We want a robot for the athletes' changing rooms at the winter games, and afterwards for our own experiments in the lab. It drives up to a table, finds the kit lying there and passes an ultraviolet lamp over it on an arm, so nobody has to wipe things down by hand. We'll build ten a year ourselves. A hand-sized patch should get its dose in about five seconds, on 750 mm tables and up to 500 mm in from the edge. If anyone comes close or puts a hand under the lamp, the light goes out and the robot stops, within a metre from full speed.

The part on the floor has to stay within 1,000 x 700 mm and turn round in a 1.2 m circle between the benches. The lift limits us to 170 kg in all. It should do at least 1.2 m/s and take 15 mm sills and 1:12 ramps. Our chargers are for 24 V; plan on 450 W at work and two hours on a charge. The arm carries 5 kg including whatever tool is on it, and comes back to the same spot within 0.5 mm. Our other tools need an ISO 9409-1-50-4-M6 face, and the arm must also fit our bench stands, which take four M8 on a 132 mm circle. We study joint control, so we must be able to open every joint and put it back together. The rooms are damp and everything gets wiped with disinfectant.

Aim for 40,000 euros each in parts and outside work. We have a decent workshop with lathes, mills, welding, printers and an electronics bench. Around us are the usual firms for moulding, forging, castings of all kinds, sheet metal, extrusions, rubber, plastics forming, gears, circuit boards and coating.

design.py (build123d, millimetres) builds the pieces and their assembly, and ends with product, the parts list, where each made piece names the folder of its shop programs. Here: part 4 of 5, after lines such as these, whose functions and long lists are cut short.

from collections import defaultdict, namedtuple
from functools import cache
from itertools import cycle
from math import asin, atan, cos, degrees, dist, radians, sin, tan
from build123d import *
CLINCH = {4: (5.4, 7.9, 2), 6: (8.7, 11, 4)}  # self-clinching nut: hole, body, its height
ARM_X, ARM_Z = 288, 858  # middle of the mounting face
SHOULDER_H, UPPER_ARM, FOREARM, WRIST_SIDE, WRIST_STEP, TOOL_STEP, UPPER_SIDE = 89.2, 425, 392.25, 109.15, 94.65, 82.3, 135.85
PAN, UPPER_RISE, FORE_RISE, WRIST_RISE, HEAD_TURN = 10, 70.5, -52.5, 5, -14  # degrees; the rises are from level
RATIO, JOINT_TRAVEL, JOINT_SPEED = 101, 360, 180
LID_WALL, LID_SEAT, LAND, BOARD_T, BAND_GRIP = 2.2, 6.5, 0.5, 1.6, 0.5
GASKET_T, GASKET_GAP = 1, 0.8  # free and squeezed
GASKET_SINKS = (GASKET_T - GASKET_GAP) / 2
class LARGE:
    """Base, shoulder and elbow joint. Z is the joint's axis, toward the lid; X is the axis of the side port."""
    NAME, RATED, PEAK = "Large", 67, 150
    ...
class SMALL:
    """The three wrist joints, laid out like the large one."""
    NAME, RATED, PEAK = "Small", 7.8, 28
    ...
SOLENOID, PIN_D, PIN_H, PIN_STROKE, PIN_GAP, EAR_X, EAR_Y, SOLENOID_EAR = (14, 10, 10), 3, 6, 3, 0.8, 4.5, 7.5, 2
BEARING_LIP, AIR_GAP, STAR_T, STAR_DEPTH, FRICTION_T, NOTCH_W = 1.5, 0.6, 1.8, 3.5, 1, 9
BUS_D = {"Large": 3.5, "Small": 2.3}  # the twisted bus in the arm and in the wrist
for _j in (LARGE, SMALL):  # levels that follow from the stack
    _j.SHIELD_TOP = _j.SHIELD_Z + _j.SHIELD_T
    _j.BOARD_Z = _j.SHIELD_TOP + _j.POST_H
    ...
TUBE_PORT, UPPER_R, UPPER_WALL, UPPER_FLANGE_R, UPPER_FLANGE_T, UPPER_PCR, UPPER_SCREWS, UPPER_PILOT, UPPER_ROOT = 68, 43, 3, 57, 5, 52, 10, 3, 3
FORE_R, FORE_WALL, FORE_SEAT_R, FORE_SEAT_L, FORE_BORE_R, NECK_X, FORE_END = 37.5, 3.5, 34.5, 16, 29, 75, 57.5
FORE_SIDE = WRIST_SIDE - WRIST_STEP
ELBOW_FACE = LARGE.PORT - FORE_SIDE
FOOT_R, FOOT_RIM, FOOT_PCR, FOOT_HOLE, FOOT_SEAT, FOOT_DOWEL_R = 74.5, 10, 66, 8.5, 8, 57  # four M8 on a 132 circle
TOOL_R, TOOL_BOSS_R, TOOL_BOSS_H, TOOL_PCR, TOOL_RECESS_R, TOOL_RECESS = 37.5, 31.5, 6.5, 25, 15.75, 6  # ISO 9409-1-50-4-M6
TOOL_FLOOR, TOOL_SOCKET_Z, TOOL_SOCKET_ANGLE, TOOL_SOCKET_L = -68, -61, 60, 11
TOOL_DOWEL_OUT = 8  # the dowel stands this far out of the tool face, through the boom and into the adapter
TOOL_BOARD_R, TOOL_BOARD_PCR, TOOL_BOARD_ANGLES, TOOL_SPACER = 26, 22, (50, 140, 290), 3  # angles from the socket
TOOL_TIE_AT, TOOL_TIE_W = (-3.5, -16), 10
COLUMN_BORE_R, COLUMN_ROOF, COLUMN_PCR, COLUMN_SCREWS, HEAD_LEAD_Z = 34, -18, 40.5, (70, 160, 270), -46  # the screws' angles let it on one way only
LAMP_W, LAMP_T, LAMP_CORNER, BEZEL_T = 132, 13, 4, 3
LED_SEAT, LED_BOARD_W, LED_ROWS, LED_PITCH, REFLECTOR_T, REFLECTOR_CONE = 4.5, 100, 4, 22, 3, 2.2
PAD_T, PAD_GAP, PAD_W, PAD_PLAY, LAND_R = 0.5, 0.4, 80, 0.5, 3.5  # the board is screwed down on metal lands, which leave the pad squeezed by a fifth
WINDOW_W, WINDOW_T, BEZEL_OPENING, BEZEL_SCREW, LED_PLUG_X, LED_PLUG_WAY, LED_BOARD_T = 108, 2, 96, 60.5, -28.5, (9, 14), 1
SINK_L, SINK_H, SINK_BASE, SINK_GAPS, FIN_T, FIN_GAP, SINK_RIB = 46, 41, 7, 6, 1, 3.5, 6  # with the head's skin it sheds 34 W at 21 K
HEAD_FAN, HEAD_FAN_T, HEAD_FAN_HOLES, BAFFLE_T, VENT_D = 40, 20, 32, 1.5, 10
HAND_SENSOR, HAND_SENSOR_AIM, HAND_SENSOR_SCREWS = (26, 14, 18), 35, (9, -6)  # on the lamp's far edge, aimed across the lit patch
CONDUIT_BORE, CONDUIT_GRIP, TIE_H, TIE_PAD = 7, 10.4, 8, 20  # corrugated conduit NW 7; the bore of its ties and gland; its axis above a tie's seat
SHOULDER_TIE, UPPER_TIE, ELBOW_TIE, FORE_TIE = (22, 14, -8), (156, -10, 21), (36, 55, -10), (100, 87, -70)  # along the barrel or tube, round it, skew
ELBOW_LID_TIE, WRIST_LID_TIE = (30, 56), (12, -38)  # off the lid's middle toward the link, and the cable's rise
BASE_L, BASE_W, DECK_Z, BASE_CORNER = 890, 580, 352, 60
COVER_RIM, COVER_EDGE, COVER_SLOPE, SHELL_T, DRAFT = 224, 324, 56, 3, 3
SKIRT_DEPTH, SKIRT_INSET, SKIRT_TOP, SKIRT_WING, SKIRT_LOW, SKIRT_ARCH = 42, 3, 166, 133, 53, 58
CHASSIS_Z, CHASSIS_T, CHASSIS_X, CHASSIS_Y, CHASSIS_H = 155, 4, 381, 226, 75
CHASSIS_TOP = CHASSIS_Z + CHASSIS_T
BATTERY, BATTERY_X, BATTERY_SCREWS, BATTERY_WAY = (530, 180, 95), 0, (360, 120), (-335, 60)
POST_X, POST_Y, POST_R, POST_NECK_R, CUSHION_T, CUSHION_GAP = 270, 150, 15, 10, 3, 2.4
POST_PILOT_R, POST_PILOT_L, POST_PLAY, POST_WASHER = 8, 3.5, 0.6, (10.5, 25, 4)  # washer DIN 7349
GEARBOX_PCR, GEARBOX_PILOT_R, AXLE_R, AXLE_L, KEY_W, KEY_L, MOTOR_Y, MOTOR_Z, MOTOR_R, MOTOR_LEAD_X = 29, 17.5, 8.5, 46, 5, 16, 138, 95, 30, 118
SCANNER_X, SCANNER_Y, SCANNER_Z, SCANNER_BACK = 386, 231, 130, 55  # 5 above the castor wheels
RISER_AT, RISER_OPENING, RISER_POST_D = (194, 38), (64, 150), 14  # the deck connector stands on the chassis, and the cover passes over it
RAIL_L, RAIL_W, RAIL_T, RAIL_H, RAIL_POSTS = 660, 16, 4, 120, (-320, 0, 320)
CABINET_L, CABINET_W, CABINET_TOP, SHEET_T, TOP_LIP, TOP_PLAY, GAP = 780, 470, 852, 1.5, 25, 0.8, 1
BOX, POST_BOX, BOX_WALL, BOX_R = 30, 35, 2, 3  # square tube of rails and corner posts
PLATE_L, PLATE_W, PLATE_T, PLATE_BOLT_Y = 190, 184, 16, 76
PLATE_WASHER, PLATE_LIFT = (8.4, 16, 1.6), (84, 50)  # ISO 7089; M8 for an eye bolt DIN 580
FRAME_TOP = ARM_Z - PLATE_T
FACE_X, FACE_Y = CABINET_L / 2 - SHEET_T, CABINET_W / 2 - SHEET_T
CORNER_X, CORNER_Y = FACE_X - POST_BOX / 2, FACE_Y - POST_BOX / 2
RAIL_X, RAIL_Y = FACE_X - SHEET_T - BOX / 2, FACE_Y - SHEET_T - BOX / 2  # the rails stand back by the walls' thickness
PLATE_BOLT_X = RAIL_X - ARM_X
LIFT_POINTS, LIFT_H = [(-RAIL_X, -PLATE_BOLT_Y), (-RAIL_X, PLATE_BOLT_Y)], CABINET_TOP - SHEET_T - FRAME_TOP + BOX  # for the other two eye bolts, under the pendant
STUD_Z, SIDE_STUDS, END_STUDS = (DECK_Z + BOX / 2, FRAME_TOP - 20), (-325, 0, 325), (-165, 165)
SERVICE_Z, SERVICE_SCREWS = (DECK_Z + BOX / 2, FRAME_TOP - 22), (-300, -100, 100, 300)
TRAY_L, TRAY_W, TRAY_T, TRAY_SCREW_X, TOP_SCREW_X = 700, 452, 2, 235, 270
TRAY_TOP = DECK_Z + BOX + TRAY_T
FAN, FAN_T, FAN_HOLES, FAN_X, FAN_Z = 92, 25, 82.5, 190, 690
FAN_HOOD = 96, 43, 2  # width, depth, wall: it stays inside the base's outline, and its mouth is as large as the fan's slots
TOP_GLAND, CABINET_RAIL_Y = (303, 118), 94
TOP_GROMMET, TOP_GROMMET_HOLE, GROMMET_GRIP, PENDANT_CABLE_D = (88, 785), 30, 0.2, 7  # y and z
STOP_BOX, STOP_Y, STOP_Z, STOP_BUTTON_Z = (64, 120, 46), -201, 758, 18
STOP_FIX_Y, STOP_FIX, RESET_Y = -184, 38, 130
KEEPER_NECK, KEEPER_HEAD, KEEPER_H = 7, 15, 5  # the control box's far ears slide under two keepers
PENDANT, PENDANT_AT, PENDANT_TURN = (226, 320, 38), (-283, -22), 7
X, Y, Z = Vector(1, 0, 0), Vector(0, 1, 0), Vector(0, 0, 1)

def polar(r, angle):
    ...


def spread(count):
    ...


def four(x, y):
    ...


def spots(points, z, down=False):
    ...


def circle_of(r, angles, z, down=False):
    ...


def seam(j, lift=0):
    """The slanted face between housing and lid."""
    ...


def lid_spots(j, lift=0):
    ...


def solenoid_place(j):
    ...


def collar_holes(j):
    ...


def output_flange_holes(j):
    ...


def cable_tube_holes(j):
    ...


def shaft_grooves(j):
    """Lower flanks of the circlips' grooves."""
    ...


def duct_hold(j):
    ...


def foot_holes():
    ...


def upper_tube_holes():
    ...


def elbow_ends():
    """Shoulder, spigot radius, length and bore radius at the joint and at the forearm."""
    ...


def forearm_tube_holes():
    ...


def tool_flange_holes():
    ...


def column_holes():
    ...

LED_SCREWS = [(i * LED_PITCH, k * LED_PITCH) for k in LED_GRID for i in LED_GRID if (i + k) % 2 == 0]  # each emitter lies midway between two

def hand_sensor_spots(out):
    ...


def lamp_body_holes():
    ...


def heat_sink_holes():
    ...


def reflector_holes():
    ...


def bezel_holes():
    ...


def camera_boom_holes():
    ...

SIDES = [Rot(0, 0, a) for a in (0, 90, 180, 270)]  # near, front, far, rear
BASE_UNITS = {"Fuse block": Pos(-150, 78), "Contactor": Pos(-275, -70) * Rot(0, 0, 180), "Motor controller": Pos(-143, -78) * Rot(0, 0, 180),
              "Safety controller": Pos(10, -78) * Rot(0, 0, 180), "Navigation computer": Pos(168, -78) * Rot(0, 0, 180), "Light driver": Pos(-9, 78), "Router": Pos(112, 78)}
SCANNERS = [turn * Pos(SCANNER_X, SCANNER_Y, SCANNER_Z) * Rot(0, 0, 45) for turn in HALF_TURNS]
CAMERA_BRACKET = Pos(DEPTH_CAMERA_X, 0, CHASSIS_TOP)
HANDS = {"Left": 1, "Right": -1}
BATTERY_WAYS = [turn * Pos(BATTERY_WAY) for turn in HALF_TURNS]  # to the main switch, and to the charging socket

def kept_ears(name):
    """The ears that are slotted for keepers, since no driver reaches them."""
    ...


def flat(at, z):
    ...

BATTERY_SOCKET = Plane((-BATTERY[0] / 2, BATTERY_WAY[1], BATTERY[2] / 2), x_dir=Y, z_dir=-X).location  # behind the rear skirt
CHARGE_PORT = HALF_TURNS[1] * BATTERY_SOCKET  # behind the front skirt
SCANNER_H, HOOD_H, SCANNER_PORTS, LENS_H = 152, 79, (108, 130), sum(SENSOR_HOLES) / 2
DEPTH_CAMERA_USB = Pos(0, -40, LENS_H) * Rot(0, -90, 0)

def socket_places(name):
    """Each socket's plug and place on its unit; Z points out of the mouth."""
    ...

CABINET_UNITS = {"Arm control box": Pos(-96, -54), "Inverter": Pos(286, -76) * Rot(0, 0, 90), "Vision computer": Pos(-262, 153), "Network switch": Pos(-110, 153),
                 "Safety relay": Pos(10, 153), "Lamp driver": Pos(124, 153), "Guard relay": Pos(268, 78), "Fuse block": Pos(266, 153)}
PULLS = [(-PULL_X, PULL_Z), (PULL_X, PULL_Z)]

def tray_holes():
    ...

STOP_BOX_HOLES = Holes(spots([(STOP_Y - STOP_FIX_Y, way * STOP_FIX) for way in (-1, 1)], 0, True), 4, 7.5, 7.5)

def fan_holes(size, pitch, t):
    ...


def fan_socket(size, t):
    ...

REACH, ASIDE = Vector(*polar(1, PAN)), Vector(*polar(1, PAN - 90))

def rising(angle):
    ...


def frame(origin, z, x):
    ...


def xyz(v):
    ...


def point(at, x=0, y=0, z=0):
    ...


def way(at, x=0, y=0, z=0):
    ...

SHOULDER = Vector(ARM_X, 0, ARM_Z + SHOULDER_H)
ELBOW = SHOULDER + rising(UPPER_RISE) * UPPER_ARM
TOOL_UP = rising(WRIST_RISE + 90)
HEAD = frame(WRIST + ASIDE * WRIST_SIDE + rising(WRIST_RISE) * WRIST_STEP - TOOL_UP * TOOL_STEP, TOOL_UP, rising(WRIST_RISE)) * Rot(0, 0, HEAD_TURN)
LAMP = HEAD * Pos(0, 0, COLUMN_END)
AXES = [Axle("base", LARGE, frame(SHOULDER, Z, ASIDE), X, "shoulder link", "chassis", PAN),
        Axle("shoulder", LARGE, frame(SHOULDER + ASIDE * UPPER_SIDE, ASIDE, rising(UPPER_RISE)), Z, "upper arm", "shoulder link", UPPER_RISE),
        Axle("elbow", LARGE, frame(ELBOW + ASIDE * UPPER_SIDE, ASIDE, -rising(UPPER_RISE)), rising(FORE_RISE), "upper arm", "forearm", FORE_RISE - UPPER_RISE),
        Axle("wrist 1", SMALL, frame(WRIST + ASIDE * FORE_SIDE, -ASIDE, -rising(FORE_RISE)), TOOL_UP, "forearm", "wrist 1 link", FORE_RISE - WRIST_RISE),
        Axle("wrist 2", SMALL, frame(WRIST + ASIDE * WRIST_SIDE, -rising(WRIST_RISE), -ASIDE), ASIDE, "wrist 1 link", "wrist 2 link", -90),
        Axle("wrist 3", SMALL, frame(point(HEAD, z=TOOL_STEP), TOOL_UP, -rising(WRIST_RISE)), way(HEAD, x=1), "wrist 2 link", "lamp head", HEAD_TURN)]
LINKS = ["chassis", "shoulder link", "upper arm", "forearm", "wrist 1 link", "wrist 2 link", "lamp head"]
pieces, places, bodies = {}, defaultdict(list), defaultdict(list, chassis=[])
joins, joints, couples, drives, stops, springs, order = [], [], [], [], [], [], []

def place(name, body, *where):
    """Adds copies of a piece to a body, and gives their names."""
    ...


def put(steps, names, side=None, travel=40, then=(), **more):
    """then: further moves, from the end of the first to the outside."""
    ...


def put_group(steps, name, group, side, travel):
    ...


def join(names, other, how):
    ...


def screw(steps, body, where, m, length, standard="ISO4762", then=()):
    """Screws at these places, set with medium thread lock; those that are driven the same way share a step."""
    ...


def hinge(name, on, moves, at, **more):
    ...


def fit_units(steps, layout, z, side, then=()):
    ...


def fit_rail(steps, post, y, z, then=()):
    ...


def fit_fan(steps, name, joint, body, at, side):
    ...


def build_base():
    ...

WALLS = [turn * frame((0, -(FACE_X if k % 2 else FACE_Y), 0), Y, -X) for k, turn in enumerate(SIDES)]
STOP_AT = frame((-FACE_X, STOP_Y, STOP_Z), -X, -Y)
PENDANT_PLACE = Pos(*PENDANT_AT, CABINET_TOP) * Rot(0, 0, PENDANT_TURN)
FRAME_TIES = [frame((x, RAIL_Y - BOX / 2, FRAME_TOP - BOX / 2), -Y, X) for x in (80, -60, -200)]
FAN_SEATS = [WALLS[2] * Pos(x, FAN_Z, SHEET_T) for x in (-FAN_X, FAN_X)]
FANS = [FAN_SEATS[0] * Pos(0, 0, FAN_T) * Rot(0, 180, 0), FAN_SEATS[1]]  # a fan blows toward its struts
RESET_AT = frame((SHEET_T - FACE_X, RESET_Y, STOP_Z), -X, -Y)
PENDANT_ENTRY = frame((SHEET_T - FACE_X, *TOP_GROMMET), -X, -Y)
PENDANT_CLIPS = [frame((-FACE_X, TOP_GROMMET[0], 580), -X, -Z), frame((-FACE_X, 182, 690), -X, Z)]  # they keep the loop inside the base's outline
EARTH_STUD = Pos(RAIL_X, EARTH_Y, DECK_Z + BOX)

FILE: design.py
def build_cabinet():
    """The cabinet is built and wired aside, on its cover and posts, and is lowered on to the base whole."""
    cabinet, steps, low, high, outside = [], [], DECK_Z + BOX / 2, FRAME_TOP - BOX / 2, Y * (CABINET_W + BOX)
    posts = place("Corner post", "chassis", *[Pos(x, y, (DECK_Z + FRAME_TOP) / 2) * Rot(0, 90, 0) for x, y in four(-CORNER_X, -CORNER_Y)])
    put(steps, posts[:1])
    for k, turn in enumerate(SIDES):  # MIG, in a jig
        side, out = (("side", RAIL_Y), ("end", RAIL_X))[k % 2]
        rails = put(steps, [place(f"{level} {side} rail", "chassis", turn * Pos(0, -out, z))[0] for level, z in (("Bottom", low), ("Top", high))], way(turn, y=-1))
        if k < 3:
            put(steps, [posts[k + 1]], way(turn, x=1))
        for post in (posts[k], posts[(k + 1) % 4]):
            join(rails, post, "weld")
    for name, level, z, along in (("Deck bearer", "Bottom", low, (-POST_X, POST_X)), ("Arm bearer", "Top", high, (ARM_X - PLATE_BOLT_X,))):
        bearers = put(steps, place(name, "chassis", *[Pos(x, 0, z) * Rot(0, 0, 90) for x in along]), Z)
        for k in (1, 2):
            join(bearers, f"{level} side rail-{k}", "weld")
    for rail, x in (("Top end rail-1", RAIL_X), ("Arm bearer-1", ARM_X - PLATE_BOLT_X)):
        join(put(steps, place("Crush sleeve", "chassis", *spots([(x, -PLATE_BOLT_Y), (x, PLATE_BOLT_Y)], FRAME_TOP - BOX)), Z), rail, "weld")  # TIG, dressed flush
    join(put(steps, place("Lifting sleeve", "chassis", *spots(LIFT_POINTS, FRAME_TOP - BOX)), Z), "Top end rail-2", "weld")
    join(put(steps, place("Weld stud", "chassis", EARTH_STUD), Z), "Bottom end rail-1", "weld")  # masked when the frame is coated
    rivet_nuts = [(f"{level} side rail-2", Y, [frame((x, RAIL_Y + BOX / 2, z), Y, X) for x in SERVICE_SCREWS]) for level, z in zip(("Bottom", "Top"), SERVICE_Z)]
    rivet_nuts += [(f"Bottom side rail-{k}", Z, spots([(-TRAY_SCREW_X, y), (TRAY_SCREW_X, y)], DECK_Z + BOX)) for k, y in ((1, -RAIL_Y), (2, RAIL_Y))]
    for rail, side, where in rivet_nuts:
        join(put(steps, place("Rivet nut", "chassis", *where), side), rail, "crimp")
    put_group(cabinet, "cabinet frame", steps, None, 0)
    legs = four(POST_X, POST_Y)
    put(cabinet, place("Top cover", "chassis", Pos()), -Z)
    put(cabinet, place("Deck cushion", "chassis", *spots(legs, DECK_Z - SHELL_T - (CUSHION_GAP + CUSHION_T) / 2)), -Z, 140)
    put(cabinet, place("Deck post", "chassis", *spots(legs, CHASSIS_TOP)), -Z, 140)
    screw(cabinet, "chassis", spots(legs, DECK_Z + BOX_WALL), 10, 20)  # these stay in for good
    for name, at, studs in (("Side wall", WALLS[0], SIDE_STUDS), ("Front wall", WALLS[1], END_STUDS), ("Rear wall", WALLS[3], END_STUDS)):
        steps, studs = [], [at * Pos(x, z, SHEET_T) for x in studs for z in STUD_Z]
        wall, = put(steps, place(name, "chassis", at))
        join(put(steps, place("Weld stud", "chassis", *studs), way(at, z=1)), wall, "weld")  # capacitor discharge
        put_group(cabinet, name.lower(), steps, way(at, z=-1), 50)
        put(cabinet, place("Flange nut", "chassis", *[s * Pos(0, 0, BOX_WALL) for s in studs]), way(at, z=1))
    put(cabinet, place("Stop base", "chassis", STOP_AT) + place("Stop box", "chassis", STOP_AT) + place("Stop button", "chassis", STOP_AT * Pos(0, STOP_BUTTON_Z, STOP_BOX[2])), -X)
    screw(cabinet, "chassis", [STOP_AT * at * Pos(0, 0, SHEET_T) for at in STOP_BOX_HOLES.spots], 4, 8, "ISO7380", (X * 60, outside))
    put(cabinet, place("Reset button", "chassis", RESET_AT), X, 60, (outside,))
    put(cabinet, place("Panel nut", "chassis", RESET_AT * Pos(0, 0, SHEET_T)), -X)
    plate_at, bolts = Pos(ARM_X, 0, ARM_Z), four(PLATE_BOLT_X, PLATE_BOLT_Y)
    plate, = put(cabinet, place("Arm plate", "chassis", plate_at), Z)
    put(cabinet, place("Washer M8", "chassis", *[plate_at * at for at in spots(bolts, 0)]), Z)
    screw(cabinet, "chassis", [plate_at * at for at in spots(bolts, PLATE_WASHER[2])], 8, 60)
    put(cabinet, place("Bus bush", "chassis", Pos(ARM_X, 0, FRAME_TOP) * Rot(180, 0, 0)), -Z, 40, (outside,))
    put(cabinet, place("Lock nut M8", "chassis", *[plate_at * at for at in spots(bolts, -PLATE_T - BOX, True)]), -Z, 20, (X * -60, outside))
    join(put(cabinet, place("Foot dowel", "chassis", *[plate_at * at for at in circle_of(FOOT_DOWEL_R, (90, 270), -9)]), Z), plate, "press")
    steps, under = [], CABINET_TOP - SHEET_T
    top, = put(steps, place("Top panel", "chassis", Pos(0, 0, CABINET_TOP) * Rot(180, 0, 0)))
    join(put(steps, place("Weld boss", "chassis", *spots(four(TOP_SCREW_X, RAIL_Y), FRAME_TOP)), -Z), top, "weld")
    put(steps, place("Cable gland", "chassis", Pos(*TOP_GLAND, under) * Rot(180, 0, 0)), -Z)  # from inside, so that the shoulder passes over it
    put(steps, place("Gland nut", "chassis", Pos(*TOP_GLAND, CABINET_TOP)), Z)
    put_group(cabinet, "cabinet top", steps, Z, 60)
    screw(cabinet, "chassis", spots(four(TOP_SCREW_X, RAIL_Y), FRAME_TOP - BOX_WALL, True), 5, 10, then=(Z * -BOX, outside))
    bead = put(cabinet, place("Plate sealant", "chassis", Pos(ARM_X, 0, CABINET_TOP)), in_place="poured")  # the plate's screws and the arm's foot are bedded in it too
    for side in (plate, top):
        join(bead, side, "glue")
    steps = []
    tray, = put(steps, place("Tray", "chassis", Pos(0, 0, DECK_Z + BOX)))
    for m, holes in zip(CLINCH, tray_holes()):
        join(put(steps, place(f"Clinch nut M{m}", "chassis", *[flat(at, DECK_Z + BOX) * Rot(180, 0, 0) for at in holes.spots]), -Z), tray, "press")
    keepers = [flat(at * ear, TRAY_TOP) for name, at in CABINET_UNITS.items() for ear in kept_ears(name)]
    put(steps, place("Box keeper", "chassis", *keepers), Z)
    screw(steps, "chassis", [at * Pos(0, 0, KEEPER_H) for at in keepers], 4, 12, "ISO7380")
    cabinet.append({"group": "tray", "steps": steps})
    put(cabinet, ["@tray"], Z, 15, (outside,))
    corners = spots(four(TRAY_SCREW_X, RAIL_Y), TRAY_TOP)
    screw(cabinet, "chassis", corners[2:], 4, 12, "ISO7380", (outside,))
    fit_units(cabinet, CABINET_UNITS, TRAY_TOP, Y, (Z * 90, outside))
    screw(cabinet, "chassis", corners[:2], 4, 12, "ISO7380")
    put(cabinet, place("Flange nut", "chassis", EARTH_STUD * Pos(0, 0, 1.8)), Z, 120, (X * -60, outside))  # on the earth lead's ring
    fit_rail(cabinet, "Tray post", CABINET_RAIL_Y, TRAY_TOP, (outside,))  # with its posts out, the units slide off the tray
    put_group(order, "cabinet", cabinet, Z, 240)
    put(order, place("Post washer", "chassis", *spots(legs, CHASSIS_Z, True)), -Z)
    screw(order, "chassis", spots(legs, CHASSIS_Z - POST_WASHER[2], True), 10, 25)
    screw(order, "chassis", spots(LIFT_POINTS, CABINET_TOP), 8, 12, "ISO7380")  # with sealant, in place of the eye bolts
    screw(order, "chassis", [plate_at * Pos(PLATE_LIFT)], 8, 8, "ISO4026")


def build_joint(axle, housing_name):
    """Builds one joint aside, and gives the steps and the frame of its output."""
    j, n, at, body, spin, steps = axle.j, axle.j.NAME, axle.at, axle.housed, f"{axle.name} rotor", []
    up = way(at, z=1)
    out = frame(at.position, up, axle.next_x)
    housing, = put(steps, place(housing_name, body, at))
    stator, = put(steps, place(f"{n} stator", body, at), up, 80)
    rotor_steps = []
    shaft, = put(rotor_steps, place(f"{n} rotor shaft", spin, at))
    rotor, = put(rotor_steps, place(f"{n} rotor", spin, at), up, 50)
    rings = [put(rotor_steps, place(f"{n} bearing inner ring", spin, at * Pos(0, 0, z)) + place(f"{n} bearing outer ring", body, at * Pos(0, 0, z)), side, 50)
             for z, side in ((j.BULKHEAD - j.BEARING_W, -up), (j.SHIELD_Z, up))]
    put_group(steps, spin, rotor_steps, up, 120)
    shield, = put(steps, place(f"{n} end shield", body, at), up, 50)
    put(steps, place(f"{n} standoff", body, *[at * s for s in circle_of(j.POST_PCR, j.POST_ANGLES, j.SHIELD_TOP)]), up, 50)
    ring, spline, wave = put(steps, place(f"{n} flexspline ring", body, at) + place(f"{n} circular spline", axle.output, out) + place(f"{n} wave generator", spin, at), -up, 50)
    screw(steps, body, [at * s for s in circle_of(j.RING_PCR, spread(j.RING_SCREWS), j.GEAR_SEAT - j.RING_T, True)], j.M, j.RING_L)
    join(put(steps, place(f"{n} circlip", spin, at * Pos(0, 0, shaft_grooves(j)[0])), -up), shaft, "snap")
    # The brake: disc springs clamp the star between two dry friction rings that the shaft's flat drives
    slip, first = f"{axle.name} brake star", j.STAR_Z + STAR_T + FRICTION_T - j.SQUEEZE / 2
    put(steps, place(f"{n} brake shim", spin, at * Pos(0, 0, j.BRAKE_SEAT)), up)
    put(steps, place(f"{n} friction ring", spin, at * Pos(0, 0, j.STAR_Z - FRICTION_T)), up)
    star, = put(steps, place(f"{n} brake star", slip, at * Pos(0, 0, j.STAR_Z)), up)
    lining, = put(steps, place(f"{n} friction ring", spin, at * Pos(0, 0, j.STAR_Z + STAR_T)), up)
    for k in range(j.DISC_SPRINGS):
        put(steps, place(f"{n} disc spring", spin, at * Pos(0, 0, first + k * j.DISC_SPRING[2])), up)
    join(put(steps, place(f"{n} circlip", spin, at * Pos(0, 0, j.CIRCLIP_Z)), up), shaft, "snap")
    brake, brake_at = f"{axle.name} brake", at * solenoid_place(j)
    solenoid, pin = put(steps, place("Brake solenoid", body, brake_at) + place("Brake pin", brake, brake_at), up)
    screw(steps, body, [brake_at * Pos(EAR_X, y, SOLENOID_EAR) for y in (-EAR_Y, EAR_Y)], 2.5, 6)
    join(put(steps, place(f"{n} code disc", spin, at), up), shaft, "press")  # the shaft's nose is still bare, and stands on the anvil
    flange_steps = []
    flange, = put(flange_steps, place(f"{n} output flange", axle.output, out))
    tube, = put(flange_steps, place(f"{n} cable tube", axle.output, out), -up, 120)
    screw(flange_steps, axle.output, [out * s for s in cable_tube_holes(j).spots], j.LID_M, j.TUBE_SCREW_L)
    join(put(flange_steps, place(f"{n} shaft seal", axle.output, out), up, 110), flange, "press")
    join(put(flange_steps, place(f"{n} slide ring", axle.output, out), up, 110), flange, "snap")
    put_group(steps, f"{axle.name} output", flange_steps, -up, 110)  # with flange sealant on both faces of the reducer
    screw(steps, axle.output, [out * s for s in output_flange_holes(j)[1].spots], j.M, j.OUTPUT_L)
    # The magnet ring is set on its shoulder with weak bearing compound.
    # To open the joint, the output flange is drawn off: the shaft's end strips the ring from the tube
    join(put(steps, place(f"{n} magnet ring", axle.output, out), up), tube, "glue")
    join(put(steps, place(f"{n} duct grip", body, at * Pos(0, 0, j.SHIELD_Z)), up, 60), shield, "glue")
    board_steps, board_at = [], at * Pos(0, 0, j.BOARD_Z)
    put(board_steps, place(f"{n} drive board", body, board_at))
    put(board_steps, place("Large bus grommet" if axle in AXES[:2] else "Small bus grommet", body, board_at), up)
    put_group(steps, f"{axle.name} drive", board_steps, up, 50)
    screw(steps, body, [at * s for s in circle_of(j.POST_PCR, j.POST_ANGLES, j.BOARD_Z + BOARD_T)], j.LID_M, 6)
    for names, other in (([stator, rings[0][1]], housing), ([rotor], shaft), ([rings[1][1]], shield)):
        join(names, other, "glue")  # the outer rings with a weak bearing compound, which lets go under a puller
    join([inner for inner, _ in rings], shaft, "press")
    k = AXES.index(axle)
    hinge(axle.name, LINKS[k], LINKS[k + 1], at * Pos(0, 0, j.GEAR_FACE), range=[-JOINT_TRAVEL - axle.angle, JOINT_TRAVEL - axle.angle])
    hinge(spin, body, spin, at)
    hinge(slip, spin, slip, at * Pos(0, 0, j.STAR_Z + STAR_T / 2), holds_by=[lining, star])
    couples.append({"follows": spin, "drive": axle.name, "ratio": RATIO if body == LINKS[k] else -RATIO, "between": [wave, spline if body == LINKS[k] else ring], "unit": True})
    joints.append({"name": brake, "type": "slide", "on": body, "moves": brake, "at": xyz(point(brake_at, z=PIN_H)), "axis": xyz(way(brake_at, x=-1)),
                   "range": [0, PIN_STROKE], "holds_by": [solenoid, pin]})
    stops.extend({"joint": brake, "at": end, "between": [pin, solenoid]} for end in (0, PIN_STROKE))
    drives.append({"joint": axle.name, "by": [stator, rotor], "rated": j.RATED, "peak": j.PEAK, "speed": JOINT_SPEED, "brake": True})
    return steps, out


def close_collar(j, at, body):
    """Radial screws through a collar, and the rubber band that is stretched over them."""
    screw(order, body, [at * s for s in collar_holes(j).spots], j.M, j.RADIAL_L, "ISO10642")
    put(order, place(f"{j.NAME} band", body, at), in_place="threaded")  # slipped over the link before the joint goes on, and stretched into its seat


TOOL_BOARD = HEAD * Rot(0, 0, TOOL_SOCKET_ANGLE) * Pos(0, 0, TOOL_STEP + TOOL_FLOOR + TOOL_SPACER)
TOOL_TIE = TOOL_BOARD * Pos(*TOOL_TIE_AT, BOARD_T)


def build_arm():
    foot = Pos(ARM_X, 0, ARM_Z)
    put(order, place("Foot", "chassis", foot), Z)
    screw(order, "chassis", [foot * at for at in foot_holes()["bolts"].spots], 8, 20)
    for axle, housing in zip(AXES[:2], ("Base housing", "Arm housing")):
        steps, out = build_joint(axle, housing)
        put_group(order, f"{axle.name} joint", steps, way(axle.at, z=1), 30)
        close_collar(LARGE, out, axle.output)
    along = rising(UPPER_RISE)
    tube = frame((SHOULDER + ELBOW) / 2 + ASIDE * UPPER_SIDE, along, ASIDE.cross(along))
    put(order, place("Upper arm tube", "upper arm", tube), along)
    for s in upper_tube_holes()[0].spots:
        screw(order, "upper arm", [tube * s], 4, 12)
    steps, out = build_joint(AXES[2], "Arm housing")
    put_group(order, "elbow joint", steps, along, 30)
    for s in upper_tube_holes()[1].spots:
        screw(order, "upper arm", [tube * s], 4, 12)
    elbow, along = out * Pos(0, 0, LARGE.OUT - ELBOW_FACE), rising(FORE_RISE)
    put(order, place("Elbow", "forearm", elbow), -ASIDE, 30)
    close_collar(LARGE, out, "forearm")
    tube = elbow * elbow_ends()[1][0]
    put(order, place("Forearm tube", "forearm", tube), along)
    out = frame(AXES[3].at.position - along * WRIST_STEP, -along, ASIDE.cross(along))
    put(order, place("Forearm end", "forearm", out), along)
    screw(order, "forearm", [tube * s for holes in forearm_tube_holes() for s in holes.spots], 3, 8, "ISO10642")
    for axle in AXES[3:]:
        steps, next_out = build_joint(axle, "Wrist housing")
        put_group(order, f"{axle.name} joint", steps, way(axle.at, x=-1), 30)
        close_collar(SMALL, out, axle.housed)
        out = next_out
    steps = []
    flange, = put(steps, place("Tool flange", "lamp head", out))
    socket = out * tool_flange_holes()[3].spots[0]
    for name in ("Tool socket", "Socket cap"):
        put(steps, place(name, "lamp head", socket), way(socket, z=1))
    seats = [out * s for s in tool_flange_holes()[4].spots]
    put(steps, place("Board spacer", "lamp head", *seats), TOOL_UP)
    board, = put(steps, place("Tool board", "lamp head", TOOL_BOARD), TOOL_UP)
    join(put(steps, place("Tool tie", "lamp head", TOOL_TIE), TOOL_UP), board, "glue")
    screw(steps, "lamp head", [s * Pos(0, 0, TOOL_SPACER + BOARD_T) for s in seats], 2.5, 12)
    join(put(steps, place("Tool dowel", "lamp head", HEAD * Pos(-TOOL_PCR, 0, -TOOL_DOWEL_OUT)), -TOOL_UP), flange, "press")
    put_group(order, "tool end", steps, -TOOL_UP, 30)
    close_collar(SMALL, out, "lamp head")
    for axle in AXES:
        j, up = axle.j, way(axle.at, z=1)
        put(order, place(f"{j.NAME} lid gasket", axle.housed, axle.at * seam(j, -GASKET_SINKS).location), up)
        put(order, place(f"{j.NAME} lid", axle.housed, axle.at), up)
        screw(order, axle.housed, [axle.at * s for s in lid_spots(j, LID_SEAT)], j.LID_M, 12, then=(up * 40,))


def on_tube(axis, r, along, angle, skew):
    """A seat on a cylinder about the place's X."""
    return axis * Rot(angle, 0, 0) * Pos(along, 0, r) * Rot(0, 0, skew)


def on_lid(axle, offset, rise):
    return frame(point(axle.at, offset, 0, axle.j.TOP), way(axle.at, z=1), rising(rise))


Tie = namedtuple("Tie", "name link seat at onward")  # onward: 1 where the cable runs to the head along the tie's X, -1 against it
TIES = [Tie("Shoulder tie", "shoulder link", "Base housing-1", on_tube(frame(SHOULDER, -ASIDE, Z), LARGE.R, *SHOULDER_TIE), 1),
        Tie("Upper arm tie", "upper arm", "Upper arm tube-1", on_tube(frame(AXES[1].at.position, -ASIDE, rising(UPPER_RISE)), UPPER_R, *UPPER_TIE), -1),
        Tie("Arm tie", "upper arm", "Large lid-3", on_lid(AXES[2], *ELBOW_LID_TIE), 1),
        Tie("Elbow tie", "upper arm", "Arm housing-2", on_tube(frame(AXES[2].at.position, Z, -ASIDE), LARGE.R, *ELBOW_TIE), 1),
        Tie("Forearm tie", "forearm", "Forearm tube-1", on_tube(frame(ELBOW + ASIDE * FORE_SIDE, -ASIDE, rising(FORE_RISE)), FORE_R, *FORE_TIE), 1),
        Tie("Arm tie", "forearm", "Small lid-1", on_lid(AXES[3], *WRIST_LID_TIE) * Rot(0, 0, 180), -1)]
HEAD_SOCKET = HEAD * column_holes()["socket"].spots[0]


def build_head():
    """The lamp is built on the bench, and goes on and off its adapter with three screws."""
    body, steps, under = "lamp head", [], LAMP * Rot(180, 0, 0)
    for name, link, seat, at, _ in TIES:
        join(put(order, place(name, link, at), way(at, z=1), 15), seat, "glue")
    put(steps, place("Camera boom", body, HEAD))
    for name, key, length in (("Presence sensor", "sensor", 8), ("Stereo camera", "camera", 16)):
        put(steps, place(name, body, HEAD), -TOOL_UP)
        screw(steps, body, [HEAD * s for s in camera_boom_holes()[key].spots], 3, length, "ISO10642")
    put_group(order, "camera", steps, -TOOL_UP, 20)
    put(order, place("Head adapter", body, HEAD), -TOOL_UP)
    screw(order, body, [HEAD * s for s in circle_of(TOOL_PCR, spread(4), COLUMN_ROOF, True)], 6, 25)
    steps = []
    put(steps, place("Lamp body", body, LAMP))
    put(steps, place("Heat sink", body, LAMP), TOOL_UP)  # on thermal paste; both faces of the floor are bare
    screw(steps, body, [LAMP * s for s in lamp_body_holes()["sink"].spots], 3, 8, "ISO10642")
    put(steps, place("Baffle", body, LAMP * Pos(0, 0, SINK_H)), TOOL_UP)
    fit_fan(steps, "Head fan", "head fan", body, LAMP * Pos(0, 0, SINK_H + BAFFLE_T) * Rot(0, 0, 180), TOOL_UP)
    screw(steps, body, [LAMP * Pos(0, 0, BAFFLE_T + HEAD_FAN_T) * s for s in heat_sink_holes()[1].spots], 3, 30)
    put(steps, place("Head column", body, HEAD), TOOL_UP, 80)
    screw(steps, body, [LAMP * s for s in lamp_body_holes()["column"].spots], 4, 10, "ISO10642")
    put(steps, place("Head socket", body, HEAD_SOCKET), way(HEAD_SOCKET, z=1), 12)  # its LED lead hangs out through the floor, and is plugged to the board in the open
    put(steps, place("Thermal pad", body, under * Pos(0, 0, LED_SEAT - (PAD_GAP + PAD_T) / 2)), -TOOL_UP)
    put(steps, place("LED board", body, under * Pos(0, 0, LED_SEAT)), -TOOL_UP)
    reflector = under * Pos(0, 0, LED_SEAT + LED_BOARD_T)
    screw(steps, body, [reflector * s for s in spots(LED_SCREWS, 0)], 3, 5)
    put(steps, place("Reflector", body, reflector), -TOOL_UP)
    screw(steps, body, [reflector * s for s in reflector_holes()[2].spots], 3, 8, "ISO10642")
    pane = LAMP_T - WINDOW_T - GASKET_GAP
    for name, depth in (("Window gasket", pane - GASKET_GAP - GASKET_SINKS), ("Window", pane), ("Window gasket", pane + WINDOW_T - GASKET_SINKS), ("Bezel", LAMP_T)):
        put(steps, place(name, body, under * Pos(0, 0, depth)), -TOOL_UP)
    screw(steps, body, [under * Pos(0, 0, LAMP_T) * s for s in bezel_holes().spots], 3, 8, "ISO10642")
    put(steps, place("Hand sensor", body, LAMP), way(LAMP, y=1))
    screw(steps, body, [LAMP * s for s in hand_sensor_spots(HAND_SENSOR[1])], 3, 20)
    put_group(order, "lamp", steps, -TOOL_UP, 50)
    screw(order, body, [HEAD * s * Pos(0, 0, -1) for s in column_holes()["adapter"].spots], 4, 10, "ISO10642")

def close_cabinet():
    join(put(order, place("Frame tie", "chassis", *FRAME_TIES), -Y, 20, (Z * -60, Y * 120)), "Top side rail-2", "glue")
    steps, face = [], PENDANT_PLACE * Pos(0, -128, PENDANT[2])
    parts = {"Pendant": PENDANT_PLACE, "Pendant face": PENDANT_PLACE, "Pendant collar": face, "Pendant stop": face * Pos(0, 0, 4), "Pendant key": face * Pos(62, 8)}
    join(put(order, [place(name, "chassis", at)[0] for name, at in parts.items()], Z)[:1], "Top panel-1", "rests")
    put(order, place("Top grommet", "chassis", PENDANT_ENTRY), -X)
    join(put(order, place("Cable clip", "chassis", *PENDANT_CLIPS), -X), "Rear wall-1", "glue")
    wall, = put(steps, place("Service wall", "chassis", WALLS[2]))
    join(put(steps, place("Wall pull", "chassis", *[WALLS[2] * s for s in spots(PULLS, 0)]), Y), wall, "snap")
    for joint, at, seat in zip(("inlet fan", "outlet fan"), FANS, FAN_SEATS):
        fit_fan(steps, "Cabinet fan", joint, "chassis", at, -Y)
        put(steps, place("Fan hood", "chassis", seat * Pos(0, 0, -SHEET_T) * Rot(0, 180, 0)), Y, 60)  # bedded in sealant at its top and sides
        screw(steps, "chassis", [seat * s for s in spots(four(FAN_HOLES / 2, FAN_HOLES / 2), -SHEET_T - FAN_HOOD[2], True)], 4, 35, "ISO7380", (Y * 40,))
        put(steps, place("Lock nut M4", "chassis", *[seat * s for s in fan_holes(FAN, FAN_HOLES, FAN_T).spots]), -Y)
    put_group(order, "service wall", steps, Y, 50)
    screw(order, "chassis", [WALLS[2] * s for s in spots([(x, z) for x in SERVICE_SCREWS for z in SERVICE_Z], 0, True)], 4, 12, "ISO7380")


build_base()
build_cabinet()
build_arm()
build_head()
close_cabinet()


# ================================================================ Wiring but for the cable along the arm
# 24 V, 42 A with every load at its rating, 57 A for seconds: battery (own protection, slow 50 A fuse) - main switch - fuse block in the base. Its outlets are set to:
#   30 A - contactor - motor controller - both wheel motors, with a cable for encoder and holding brake each. The ramp asks their rated torque;
#   5 A each - safety controller (its outlets, limited to 1 A, feed the scanners and the coils of contactor and guard relay), motor controller's logic and encoders,
#     navigation computer (depth camera by USB), router, light driver (four strips);
#   40 A - deck connector - fuse block in the cabinet (20 A, 35 for seconds). From there:
#   32 A - inverter - 230 V - arm control box;  5 A each - vision computer, network switch, safety relay - guard relay - lamp driver;  1 A each - both fans.
# 29 V, 10 A: charging socket - the battery's own charge port (15 A fuse, one way), so that it charges with the key off. With the key on, the plug opens
#   the socket's pilot contact, and the safety controller keeps the wheels off.
# Earth: inverter - stud on the frame, and by the mains lead to the control box. Serrated nuts and screws on masked faces bond walls, top and tray to the frame.
# 48 V, 6 A (12 A for seconds), and RS-485: arm control box (slow 8 A fuse) - base, shoulder and elbow board - 3 A fuse - the three wrist boards - 1 A fuse - tool board.
#   Each drive board drives its motor and brake solenoid, and carries the read heads of its two encoders.
#   The tool board gives the capped tool socket 24 V, switched and limited to 0.6 A, two outputs and four inputs.
# Lamp driver: 350 mA for each of four strings, all cut when one is open or shorted, when their board's thermistor reads 70 C, or when the presence sensor (beyond the head)
#   or the hand sensor (under it) sees a person; 24 V for head fan and both sensors. These run outside the arm with the camera's USB, and are potted in the cabinet's gland.
# The stop button opens the safety relay, as does the pendant's through the control box's stop outputs. Five of its six contacts are used: two stop the arm, two go to
#   the safety controller, one cuts the lamp. It closes again only when the reset button on the rear wall is pressed.
# Wheels: on a stop or a scanner's trip the safety controller drops QSTOP, and the motor controller ramps down, at 0.68 m/s2 from up to 1.05 m/s and at 1.5 from above. The safety controller watches encoder and Hall track of each
#   wheel. At rest, after 1.7 s, or as soon as a wheel leaves the ramp, it drops both STO channels and the contactor: either takes the torque off and lets the brakes close.
#   It also picks the scanners' fields by the speed, and sees a worn brake creep.
# Lamp and arm: the safety controller closes the guard relay (G1, G2; feedback on GFB) only while the wheels stand, the stop loop is shut and both scanners' fields are clear.
#   One contact feeds the lamp driver, two close the control box's safeguard inputs.

harnesses = []
Port = namedtuple("Port", "name end start out")  # start: where the free length begins
PLUG_STANDS = {"SB50": 32, "XT90": 20, "XT60": 14, "MR60": 14, "RJ45": 22, "USB-A": 24, "USB-C": 20, "C13": 44, "M12": 40, "M17": 52, "push-pull": 34, "pluggable": 10, "JST": 3, "ferrule": 5, "ring": 11, "lead": 0}
COLOURS = ("brown", "blue", "white", "green", "yellow", "grey", "pink", "red", "black", "violet", "orange")
RAIL_TIES = range(-280, 281, 80)


def port(name, copy, by, at, **more):
    out = way(at, z=1)
    return Port(name, {"on": copy, "by": by, "at": xyz(at.position), "out": xyz(out), "row": xyz(way(at, x=1)), **more}, at.position + out * PLUG_STANDS[by.split()[0]], out)


def sockets(name, copy=1):
    stem = f"{name.lower().replace(' ', '_')}{copy}"
    return {key: port(f"{stem}_{key}", f"{name}-{copy}", plug, places[name][copy - 1] * at, keyed="coding pins and labels") for key, (plug, at) in socket_places(name).items()}


def on_board(name, copy, ref, **more):
    return Port(name, {"board": copy, "ref": ref, **more}, None, None)


def wires(*cores, first=1):
    """Loose wires, pin to pin: net, size and colour, amps. first: the first pin at the far end."""
    return lambda a, b: {"wires": [[net, f"{a.name}.{k + 1}", f"{b.name}.{k + first}", size, amps] for k, (net, size, amps) in enumerate(cores)]}


def pair(mm2, amps, plus="+24V"):
    return wires((plus, f"{mm2} mm2 silicone red", amps), ("0V", f"{mm2} mm2 silicone black", amps))


def cable(kind, d, amps, nets=""):
    cores = [[net, str(k), str(k), colour, amps] for k, (net, colour) in enumerate(zip(nets.split(), cycle(COLOURS)), 1)]
    return lambda a, b: {"cables": [{"kind": kind, "d": d, "from": a.name, "to": b.name, **({"cores": cores} if cores else {"amps": amps})}]}


def harness(name, after, links, runs, holds=None):
    entry = {"name": name, "after": after, "ends": {p.name: p.end for link in links for p in link[:2]}, "holds": holds or {}, "runs": runs, "wires": [], "cables": []}
    for a, b, conductors in links:
        for kind, listed in conductors(a, b).items():
            entry[kind] += listed
    harnesses.append(entry)


def bow(a, b, *through, length=None):
    """A run in an easy curve between two ends or holds."""
    if through:
        curve = Edge.make_spline([a.start, *map(Vector, through), b.start], [a.out, -b.out], scale=False)
    else:
        pull = max(30, 0.42 * (b.start - a.start).length)
        curve = Edge.make_bezier(a.start, a.start + a.out * pull, b.start + b.out * pull, b.start)
    count = 4 + 2 * len(through)
    return [a.name, length or round(curve.length + 2), *[[round(c, 1) for c in curve @ (k / count)] for k in range(1, count)], b.name]


def grips(held):
    """Holds by these copies, each along its place's Z; and the side of each that faces back, and on."""
    holds = {f"grip{k}": {"by": copy, "at": xyz(at.position), "along": xyz(way(at, z=1))} for k, (copy, at) in enumerate(held)}
    return holds, *[[Port(name, None, at.position, way(at, z=side)) for name, (_, at) in zip(holds, held)] for side in (-1, 1)]


def patch(name, after, a, b, conductors, *through):
    harness(name, after, [(a, b, conductors)], [bow(a, b, *through)])


def loom(name, after, rail, girths, links):
    """A trunk tied along a cable rail. Each end's branch leaves it at the last tie before its socket; points after a link lead the second end's."""
    spot = {x: point(places["Cable rail"][rail - 1], x, 0, RAIL_T + girth / 2) for x, girth in zip(RAIL_TIES, girths)}
    runs, used = [], set()
    for a, b, _, *through in links:
        ends = (a.start.X, through[0][0] if through else b.start.X)
        ahead = 1 if ends[1] > ends[0] else -1
        ties = [x for x in RAIL_TIES if min(ends) + 20 < x < max(ends) - 20][::ahead]
        runs += [bow(Port(f"tie{RAIL_TIES.index(x)}", None, spot[x], X * side), end, *via) for x, side, end, via in ((ties[0], -ahead, a, ()), (ties[-1], ahead, b, through))]
        if through:
            runs[-1] = {"via": runs[-1], "cover": "sleeve"}
        used.update(ties)
    holds = {f"tie{k}": {"tie": f"Cable rail-{rail}", "at": xyz(spot[x]), "along": [1, 0, 0]} for k, x in enumerate(RAIL_TIES) if min(used) <= x <= max(used)}
    harness(name, after, [link[:3] for link in links], [[a, RAIL_TIES.step + 1, b] for a, b in zip(holds, list(holds)[1:])] + runs, holds)


STOP_NETS, GUARD_NETS = "E1A E1B E2A E2B", "G1 G2 GFB 0V"
USB, ETHERNET, STOP_PAIRS = cable("USB cable", 4, 0.6), cable("Cat6 slim patch cable", 3.8, 0.1), cable("4x0.25 cable", 4.6, 0.1, STOP_NETS)
ROBOT_USB, GUARD_CORES = cable("USB robot cable", 4, 0.4), cable("4x0.25 cable", 4.6, 0.1, GUARD_NETS)


def wire_base():
    fuses, contactor, controller, safety, computer, lights, router = map(sockets, BASE_UNITS)
    after, switch, charger = "@skirt 4", *[places[name][0] * Pos(0, 0, -30) * Rot(180, 0, 0) for name in ("Main switch", "Charging socket")]
    battery = port("battery", "Battery-1", "SB50", places["Battery"][0] * BATTERY_SOCKET)
    poles = [port(f"switch_{side}", "Main switch-1", "ferrule", switch * Pos(x, 0) * Rot(0, 0, 90), pitch=11) for side, x in (("in", 8), ("out", -8))]
    patch("Battery lead", "Cable rail-1", battery, poles[0], pair(16, 42, "BAT+"), (*BATTERY_WAY, CHASSIS_Z - 8), (-342, 92, 190), (-356, 146, 184))
    charge, pilot = [port(name, "Charging socket-1", "ferrule", charger * Pos(x, 0) * Rot(0, 0, 90), pitch=8) for name, x in (("charger", 7), ("pilot", -7))]
    patch("Charging lead", "Cable rail-1", port("charge_port", "Battery-1", "XT60", places["Battery"][0] * CHARGE_PORT), charge, pair(2.5, 10, "CHARGE+"),
          (318, -60, 116), flat(BATTERY_WAYS[1], CHASSIS_Z).position, (344, -92, 188), (357, -146, 184))
    patch("Main lead", after, poles[1], fuses["in"], pair(16, 42), (-346, 140, 214), (-300, 108, 250), (-228, 98, 272))
    patch("Contactor lead", after, contactor["out"], controller["in"], pair(6, 18, "+24V drive"), (-260, -112, 262), (-128, -122, 244))
    patch("Drive supply", after, fuses["drive"], contactor["in"], pair(6, 18), (-175, 68, 246), (-238, -44, 264))
    patch("Drive logic supply", after, fuses["f6"], controller["logic"], pair(0.75, 0.3))
    patch("Drive stop lead", after, safety["sto"], controller["sto"], cable("4x0.25 screened cable", 5, 0.05, "STO1 STO2 QSTOP 0V"), (-58, -78, 254))
    patch("Wheel speed lead", after, safety["speed"], controller["speed"], cable("8x0.14 screened cable", 5.4, 0.02, "QA1 QB1 HA1 0V1 QA2 QB2 HA2 0V2"), (-62, -78, 280))
    patch("Router patch lead", after, computer["lan"], router["l1"], ETHERNET, (138, -70, 262), (124, 55, 250))
    links = [(fuses[f"f{k}"], unit["in"], pair(0.75, amps)) for k, unit, amps in ((4, safety, 1.2), (3, computer, 1.6), (5, router, 0.3), (2, lights, 0.6))]
    links += [(safety["pilot"], pilot, wires(("PILOT", "0.25 mm2 silicone white", 0.01), ("PILOT_R", "0.25 mm2 silicone brown", 0.01)), (300, -60, 285), (340, -130, 232)),
              (safety["coil"], contactor["coil"], cable("4x0.25 cable", 4.6, 0.3, "A1 A2 M1 M2")), (computer["u5"], controller["usb"], USB), (computer["u4"], lights["usb"], USB)]
    for k, (side, hand) in enumerate(HANDS.items(), 1):
        for key, dx, kind in ((f"m{k}", 7, wires(*[(f"{phase}{k}", f"1.5 mm2 silicone {colour}", 8) for phase, colour in zip("UVW", COLOURS)])),
                              (f"e{k}", -7, cable("8x0.14 screened cable", 5.4, 0.4, f"+5V 0V HA{k} HB{k} HC{k} QA{k} QB{k} BRAKE{k}"))):
            lead = port(f"wheel_{key}", f"{side} gearmotor-1", "lead", Pos(MOTOR_LEAD_X - dx, hand * MOTOR_Y, MOTOR_Z + MOTOR_R) * Rot(0, 0, 90))
            links.append((controller[key], lead, kind, (92 - dx, hand * 60, 296 + dx), (MOTOR_LEAD_X - dx, hand * (MOTOR_Y + 4), 230)))
        back = [SCANNERS[k - 1] * Pos(-SCANNER_BACK, -38, z) * Rot(0, -90, 0) for z in SCANNER_PORTS]
        links += [(safety[f"s{3 - k}"], port(f"scanner{k}", f"Scanner-{k}", "lead", back[0]), cable("8x0.14 cable", 5, 0.4, f"+24V 0V OSSD{k}A OSSD{k}B FA{k} FB{k} RES{k} WARN{k}")),
                  (computer[f"u{2 * k - 1}"], port(f"scanner{k}_usb", f"Scanner-{k}", "USB-C", back[1]), USB)]
    links.append((computer["u2"], port("depth_camera", "Depth camera-1", "USB-C", CAMERA_BRACKET * DEPTH_CAMERA_USB), USB))
    for k, (turn, along, outlet) in enumerate(zip(SIDES, (-200, -100, -200, 100), "2341")):
        wall = (CHASSIS_Y, CHASSIS_X)[k % 2]
        lead = port(f"strip{k + 1}", f"{('Side', 'End')[k % 2]} LED strip-{k // 2 + 1}", "lead", turn * Pos(along, -wall - 0.8, SKIRT_TOP + 8))
        links.append((lights[f"o{outlet}"], lead, wires(*[(f"{net}{k + 1}", f"AWG26 silicone {colour}", 0.15) for net, colour in zip("PRGB", ("white", "red", "green", "blue"))]),
                      xyz(point(turn, along, 40 - wall, 275)), xyz(point(turn, along, -wall - 3, 236))))  # over the chassis wall
    loom("Base loom", after, 1, (10, 11, 16, 18, 18, 12, 9, 8), links)


def wire_cabinet():
    box, inverter, computer, switch, relay, lamp, guard = map(sockets, list(CABINET_UNITS)[:-1])
    fuses, deck, after, (x, y) = sockets("Fuse block", 2), sockets("Deck connector"), "Cable rail-2", RISER_AT
    power, stop, lan = (port(f"deck_{key}", "Deck connector-1", "lead", Pos(x + dx, y + dy, DECK_Z) * Rot(180, 0, 0)) for key, dx, dy in (("power", 0, 10), ("stop", -9, -9), ("lan", 9, -9)))
    patch("Deck supply", "Deck connector-1", sockets("Fuse block")["heavy"], power, pair(10, 20), (-60, 104, 300), (60, 88, 318), (160, 58, 310))
    patch("Deck stop lead", "Deck connector-1", sockets("Safety controller")["stop"], stop, cable("8x0.25 cable", 6, 0.1, f"{STOP_NETS} {GUARD_NETS}"), (20, -78, 318), (154, 8, 316))
    patch("Deck network lead", "Deck connector-1", sockets("Router")["l2"], lan, ETHERNET, (184, 52, 290))
    patch("Cabinet supply", "@cabinet", deck["power"], fuses["in"], pair(10, 20), (x + 12, 112, 484))
    patch("Stop link", "@cabinet", deck["stop"], relay["base"], STOP_PAIRS, (x - 28, y + 20, 466), (80, 186, 500))
    patch("Guard link", "@cabinet", deck["guard"], guard["coil"], GUARD_CORES, (x + 32, y + 4, 480))
    patch("Network link", "@cabinet", deck["lan"], switch["l3"], ETHERNET, (x, y - 8, 500), (130, 150, 550), (-60, 155, 520))
    patch("Safeguard lead", after, guard["arm"], box["guard"], cable("4x0.25 cable", 4.6, 0.1, "SI0 SI0R SI1 SI1R"))
    patch("Inverter lead", after, fuses["heavy"], inverter["in"], pair(10, 15), (300, 100, 548))
    patch("Arm mains lead", after, inverter["out"], box["mains"], cable("mains cable 3x1.0", 7, 2))
    stud = port("frame_earth", "Weld stud-1", "ring M5", frame(point(EARTH_STUD, z=1), -X, Z))
    patch("Earth lead", after, inverter["earth"], stud, wires(("PE", "2.5 mm2 flex green-yellow", 0.1)), (326, 45, 488), (318, 64, 430))
    pendant = port("pendant", "Pendant-1", "lead", PENDANT_PLACE * Pos(0, PENDANT[1] / 2 - 1, PENDANT[2] - 8) * Rot(-90, 0, 0))
    ties, clips = ([(f"{name}-{k}", at * Pos(0, 0, TIE_H) * Rot(0, onward, 0)) for k, at in enumerate(places[name], 1)] for name, onward in (("Frame tie", -90), ("Cable clip", 90)))
    holds, back, on = grips([*ties, ("Top grommet-1", PENDANT_ENTRY * Pos(0, 0, SHEET_T / 2)), *clips])
    cores = cable("17x0.14 screened twisted-pair cable", PENDANT_CABLE_D, 0.5, "+12V 0V V0+ V0- V1+ V1- V2+ V2- CLK+ CLK- D+ D- KEY P1A P1B P2A P2B")  # video, touch screen, power key, stop
    ways = [(), (), (), [(-422, 88, 774), (-434, 88, 740), (-414, 88, 660)], [(-402, 94, 515), (-406, 138, 478), (-404, 181, 520), (-400, 183, 600)],
            [(-408, 183, 770), (-406, 184, 845), (-342, 178, 876)]]  # out of its clips, the loop lets the pendant be taken in hand
    harness("Pendant cable", "Pendant-1", [(box["pendant"], pendant, cores)],
            [bow(box["pendant"], back[0], (222, 110, 760), (170, 185, 785)), *[bow(a, b, *through) for a, b, through in zip(on, [*back[1:], pendant], ways)]], holds)
    button = port("stop_button", "Stop base-1", "ferrule", frame((-FACE_X, STOP_FIX_Y, STOP_Z), X, Y), pitch=2.5)  # at the knock-out; the terminals lie under the yellow lid
    fans = [port(f"fan{k}", f"Cabinet fan-{k}", "JST PH 2", at * fan_socket(FAN, FAN_T)) for k, at in enumerate(FANS, 1)]
    patch("Outlet fan lead", after, fuses["f5"], fans[1], pair(0.2, 0.1), (270, 120, 570), (225, 200, 575))
    patch("Lamp supply", after, guard["lamp"], lamp["in"], pair(0.75, 2, "+24V lamp"), (236, 104, 476), (140, 176, 470))
    links = [(fuses[f"f{k}"], unit["in"], pair(0.75, amps)) for k, unit, amps in ((1, computer, 2.5), (2, switch, 0.2), (3, relay, 2.2))]
    links += [(relay["lamp"], guard["in"], pair(0.75, 2, "+24V stop")),
              (fuses["f4"], fans[0], pair(0.2, 0.1), (-200, 125, 510), (-205, 205, 540)), (computer["lan"], switch["l1"], ETHERNET), (computer["io"], lamp["dim"], pair(0.25, 0.1, "DIM")),
              (switch["l2"], box["lan"], ETHERNET, (200, 70, 560)), (relay["arm"], box["stop"], cable("8x0.14 cable", 5, 0.1, "EI0 EI0R EI1 EI1R EO0 EO0R EO1 EO1R"), (210, 78, 585)),
              (relay["button"], button, STOP_PAIRS, (-338, 90, 522), (-356, 50, 555), (-356, -50, 645), (-356, -160, 742)),
              (relay["reset"], port("reset", "Reset button-1", "ferrule", RESET_AT * Pos(0, 0, -30) * Rot(180, 0, 0), pitch=10), pair(0.25, 0.02, "RESET"), (-305, 104, 560), (-312, 124, 710))]
    loom("Cabinet loom", after, 2, (8, 8, 9, 9, 11, 11, 8, 7), links)


def hollow_way(axle):
    """From a drive board's grommet down its joint's hollow shaft."""
    return [xyz(point(axle.at, z=z)) for z in (axle.j.SHIELD_Z, axle.j.WEB - axle.j.TUBE_FLANGE_T)]


def port_way(axle):
    """From the duct grip past the motor to the side port."""
    return [xyz(point(axle.at, axle.j.DUCT_X + 8, 0, 3))]


def bus(amps, plus="+48V"):
    """Fine-stranded torsion wires; thinner behind the wrists' 3 A fuse."""
    power, data = (f"AWG{size} PTFE" for size in ((18, 22) if amps > 3 else (24, 26)))
    return wires((plus, f"{power} red", amps), ("GND", f"{power} black", amps), ("A", f"{data} white", 0.05), ("B", f"{data} blue", 0.05))


def wire_arm():
    boards = [f"{axle.j.NAME} drive board-{k % 3 + 1}" for k, axle in enumerate(AXES)]
    for k, (axle, board) in enumerate(zip(AXES, boards)):
        j, (size, motor_l, brake_l) = axle.j, (("AWG16", 72, 46), ("AWG22", 60, 32))[k // 3]
        side = axle.at * Rot(0, 0, j.LEAD_ANGLE)
        winding = port("winding", f"{j.NAME} stator-{k % 3 + 1}", "lead", side * Pos(j.LEAD_R, 0, j.STACK_Z + j.STACK + j.COIL_H) * Rot(0, 0, 90))
        harness(f"{axle.name} motor leads", f"@{axle.name} drive", [(winding, on_board("drive", board, "J3", fitted_in_place=True), wires(*[(phase, f"{size} PTFE {colour}", j.PHASE_AMPS) for phase, colour in zip("UVW", COLOURS)]))],
                [["winding", motor_l, *[xyz(point(side, j.BOARD_R - 3.5, 0, j.BOARD_Z + up)) for up in (0, 8 if j is LARGE else 16)], "drive"]])
        coil = port("coil", f"Brake solenoid-{k + 1}", "lead", axle.at * solenoid_place(j) * Pos(SOLENOID[0] - 1.5, 0, SOLENOID[2]) * Rot(0, 0, 90))
        harness(f"{axle.name} brake leads", f"@{axle.name} drive", [(coil, on_board("drive", board, "J4"), wires(("+48V", "AWG26 silicone red", 0.03), ("COIL", "AWG26 silicone black", 0.03)))],
                [["coil", brake_l, *[xyz(point(axle.at, *polar(j.BOARD_R - 2.5, j.BRAKE_ANGLE), j.BOARD_Z + up)) for up in (0, 10)], "drive"]])
    grommets = [f"{size} bus grommet-{k + 1}" for size in BUS_D for k in range(len(places[f"{size} bus grommet"]))]
    shaft, side = [], []  # each end of a hop: its plug, the piece and place that grip it, and the way between them
    for k, (axle, board) in enumerate(zip(AXES, boards)):
        shaft.append((on_board(f"shaft{k + 1}", board, "J5" if axle.name == "elbow" else "J1", fitted_in_place=True, keyed="length"), (grommets[k], axle.at * Pos(0, 0, axle.j.BOARD_Z + BOARD_T / 2)), []))
        side.append((on_board(f"port{k + 1}", board, "J2", fitted_in_place=True, keyed="length"), (f"{axle.j.NAME} duct grip-{k % 3 + 1}", axle.at * duct_hold(axle.j)),
                     [xyz(point(axle.at, axle.j.DUCT_X + 1.5, 0, axle.j.BOARD_Z))]))
    tool = on_board("tool", "Tool board-1", "J1", after="Tool tie-1"), ("Tool tie-1", TOOL_TIE * Pos(0, 0, TIE_H) * Rot(0, 90, 0)), []
    down, out = [hollow_way(axle) for axle in AXES], [port_way(axle) for axle in AXES]
    (first, grip, _), box = shaft[0], sockets("Arm control box")["arm"]
    harness("Arm bus 1", "@base joint", [(box, first, bus(6))], [{"via": [box.name, 368, [ARM_X - 20, 0, ARM_Z - 140], [ARM_X, 0, FRAME_TOP], *down[0][::-1], "grip0", 23, first.name], "cover": "twisted"}], grips([grip])[0])
    hops = [("@shoulder joint", side[0], shaft[1], bus(5), (39, 167, 23), out[0] + down[1][::-1]),
            ("@elbow joint", side[1], side[2], bus(4), (39, 375, 39), out[1] + out[2][::-1]),
            ("@wrist 1 joint", shaft[2], side[3], bus(2, "WRIST>+48V"), (23, 520, 31), [*down[2], xyz(places["Forearm tube"][0].position), xyz(point(AXES[3].at, SMALL.PORT)), *out[3][::-1]]),
            ("@wrist 2 joint", shaft[3], side[4], bus(1.5), (14, 113, 31), down[3] + out[4][::-1]),
            ("@wrist 3 joint", shaft[4], side[5], bus(1), (14, 113, 31), down[4] + out[5][::-1]),
            ("@tool end", shaft[5], tool, bus(0.4), (14, 115, 21), down[5])]
    for k, (after, (a, near, start), (b, far, end), conductors, (lead, free, tail), through) in enumerate(hops, 2):
        via = [a.name, lead, *start, "grip0", free, *through, "grip1", tail, *end, b.name]
        harness(f"Arm bus {k}", after, [(a, b, conductors)], [{"via": via, "cover": "twisted"}], grips([near, far])[0])
    socket = port("socket", "Tool socket-1", "lead", places["Tool socket"][0] * Pos(0, 0, -TOOL_SOCKET_L) * Rot(180, 0, 90), pitch=0.85)
    leads = wires(*[(net, f"AWG28 PTFE {colour}", 0.6) for net, colour in zip("AI2 AI3 DI1 DI0 TOOL DO1 DO0 GND".split(), COLOURS)])
    harness("Tool leads", "Tool board-1", [(socket, on_board("outlet", "Tool board-1", "J2", fitted_in_place=True), leads)], [["socket", 24, "outlet"]])


def beside_arm(*points):
    """Places from the shoulder: along the arm's reach, to the upper arm's side, and up."""
    return [SHOULDER + REACH * ahead + ASIDE * aside + Z * up for ahead, aside, up in points]


# From hold to hold: the joints that the cable crosses, and its way. Each joint's slack stands in a loop on the arm's far side
LAMP_WAYS = [("base", [(20, -128, -10), (-18, -175, 38), (-62, -225, 7), (-62, -215, -67), (-25, -150, -88), (-24, -92, -52)]),
             ("shoulder", [(-20, -77, 105), (-5, -100, 180), (35, -100, 250), (95, -60, 285), (120, 10, 260), (100, 65, 205)]),
             (None, [(2, 90, 128), (-28, 118, 144), (-37, 154, 193), (-15, 188, 248), (38, 208, 296), (92, 215, 328)]),
             (None, [(143, 216, 410), (152, 210, 462), (176, 182, 486), (192, 140, 459)]),
             ("elbow", [(200, 0, 450), (185, -100, 480), (165, -190, 450), (180, -180, 370), (215, -90, 345)]),
             (None, [(268, 34, 328), (292, 14, 297), (305, -22, 250), (322, -48, 180), (350, -53, 124)]),
             ("wrists", [(450, -57, 18), (497, -98, -66), (505, -192, -112), (470, -270, -60), (428, -253, 30), (410, -168, 88), (416, -63, 104), (429, 35, 78)])]
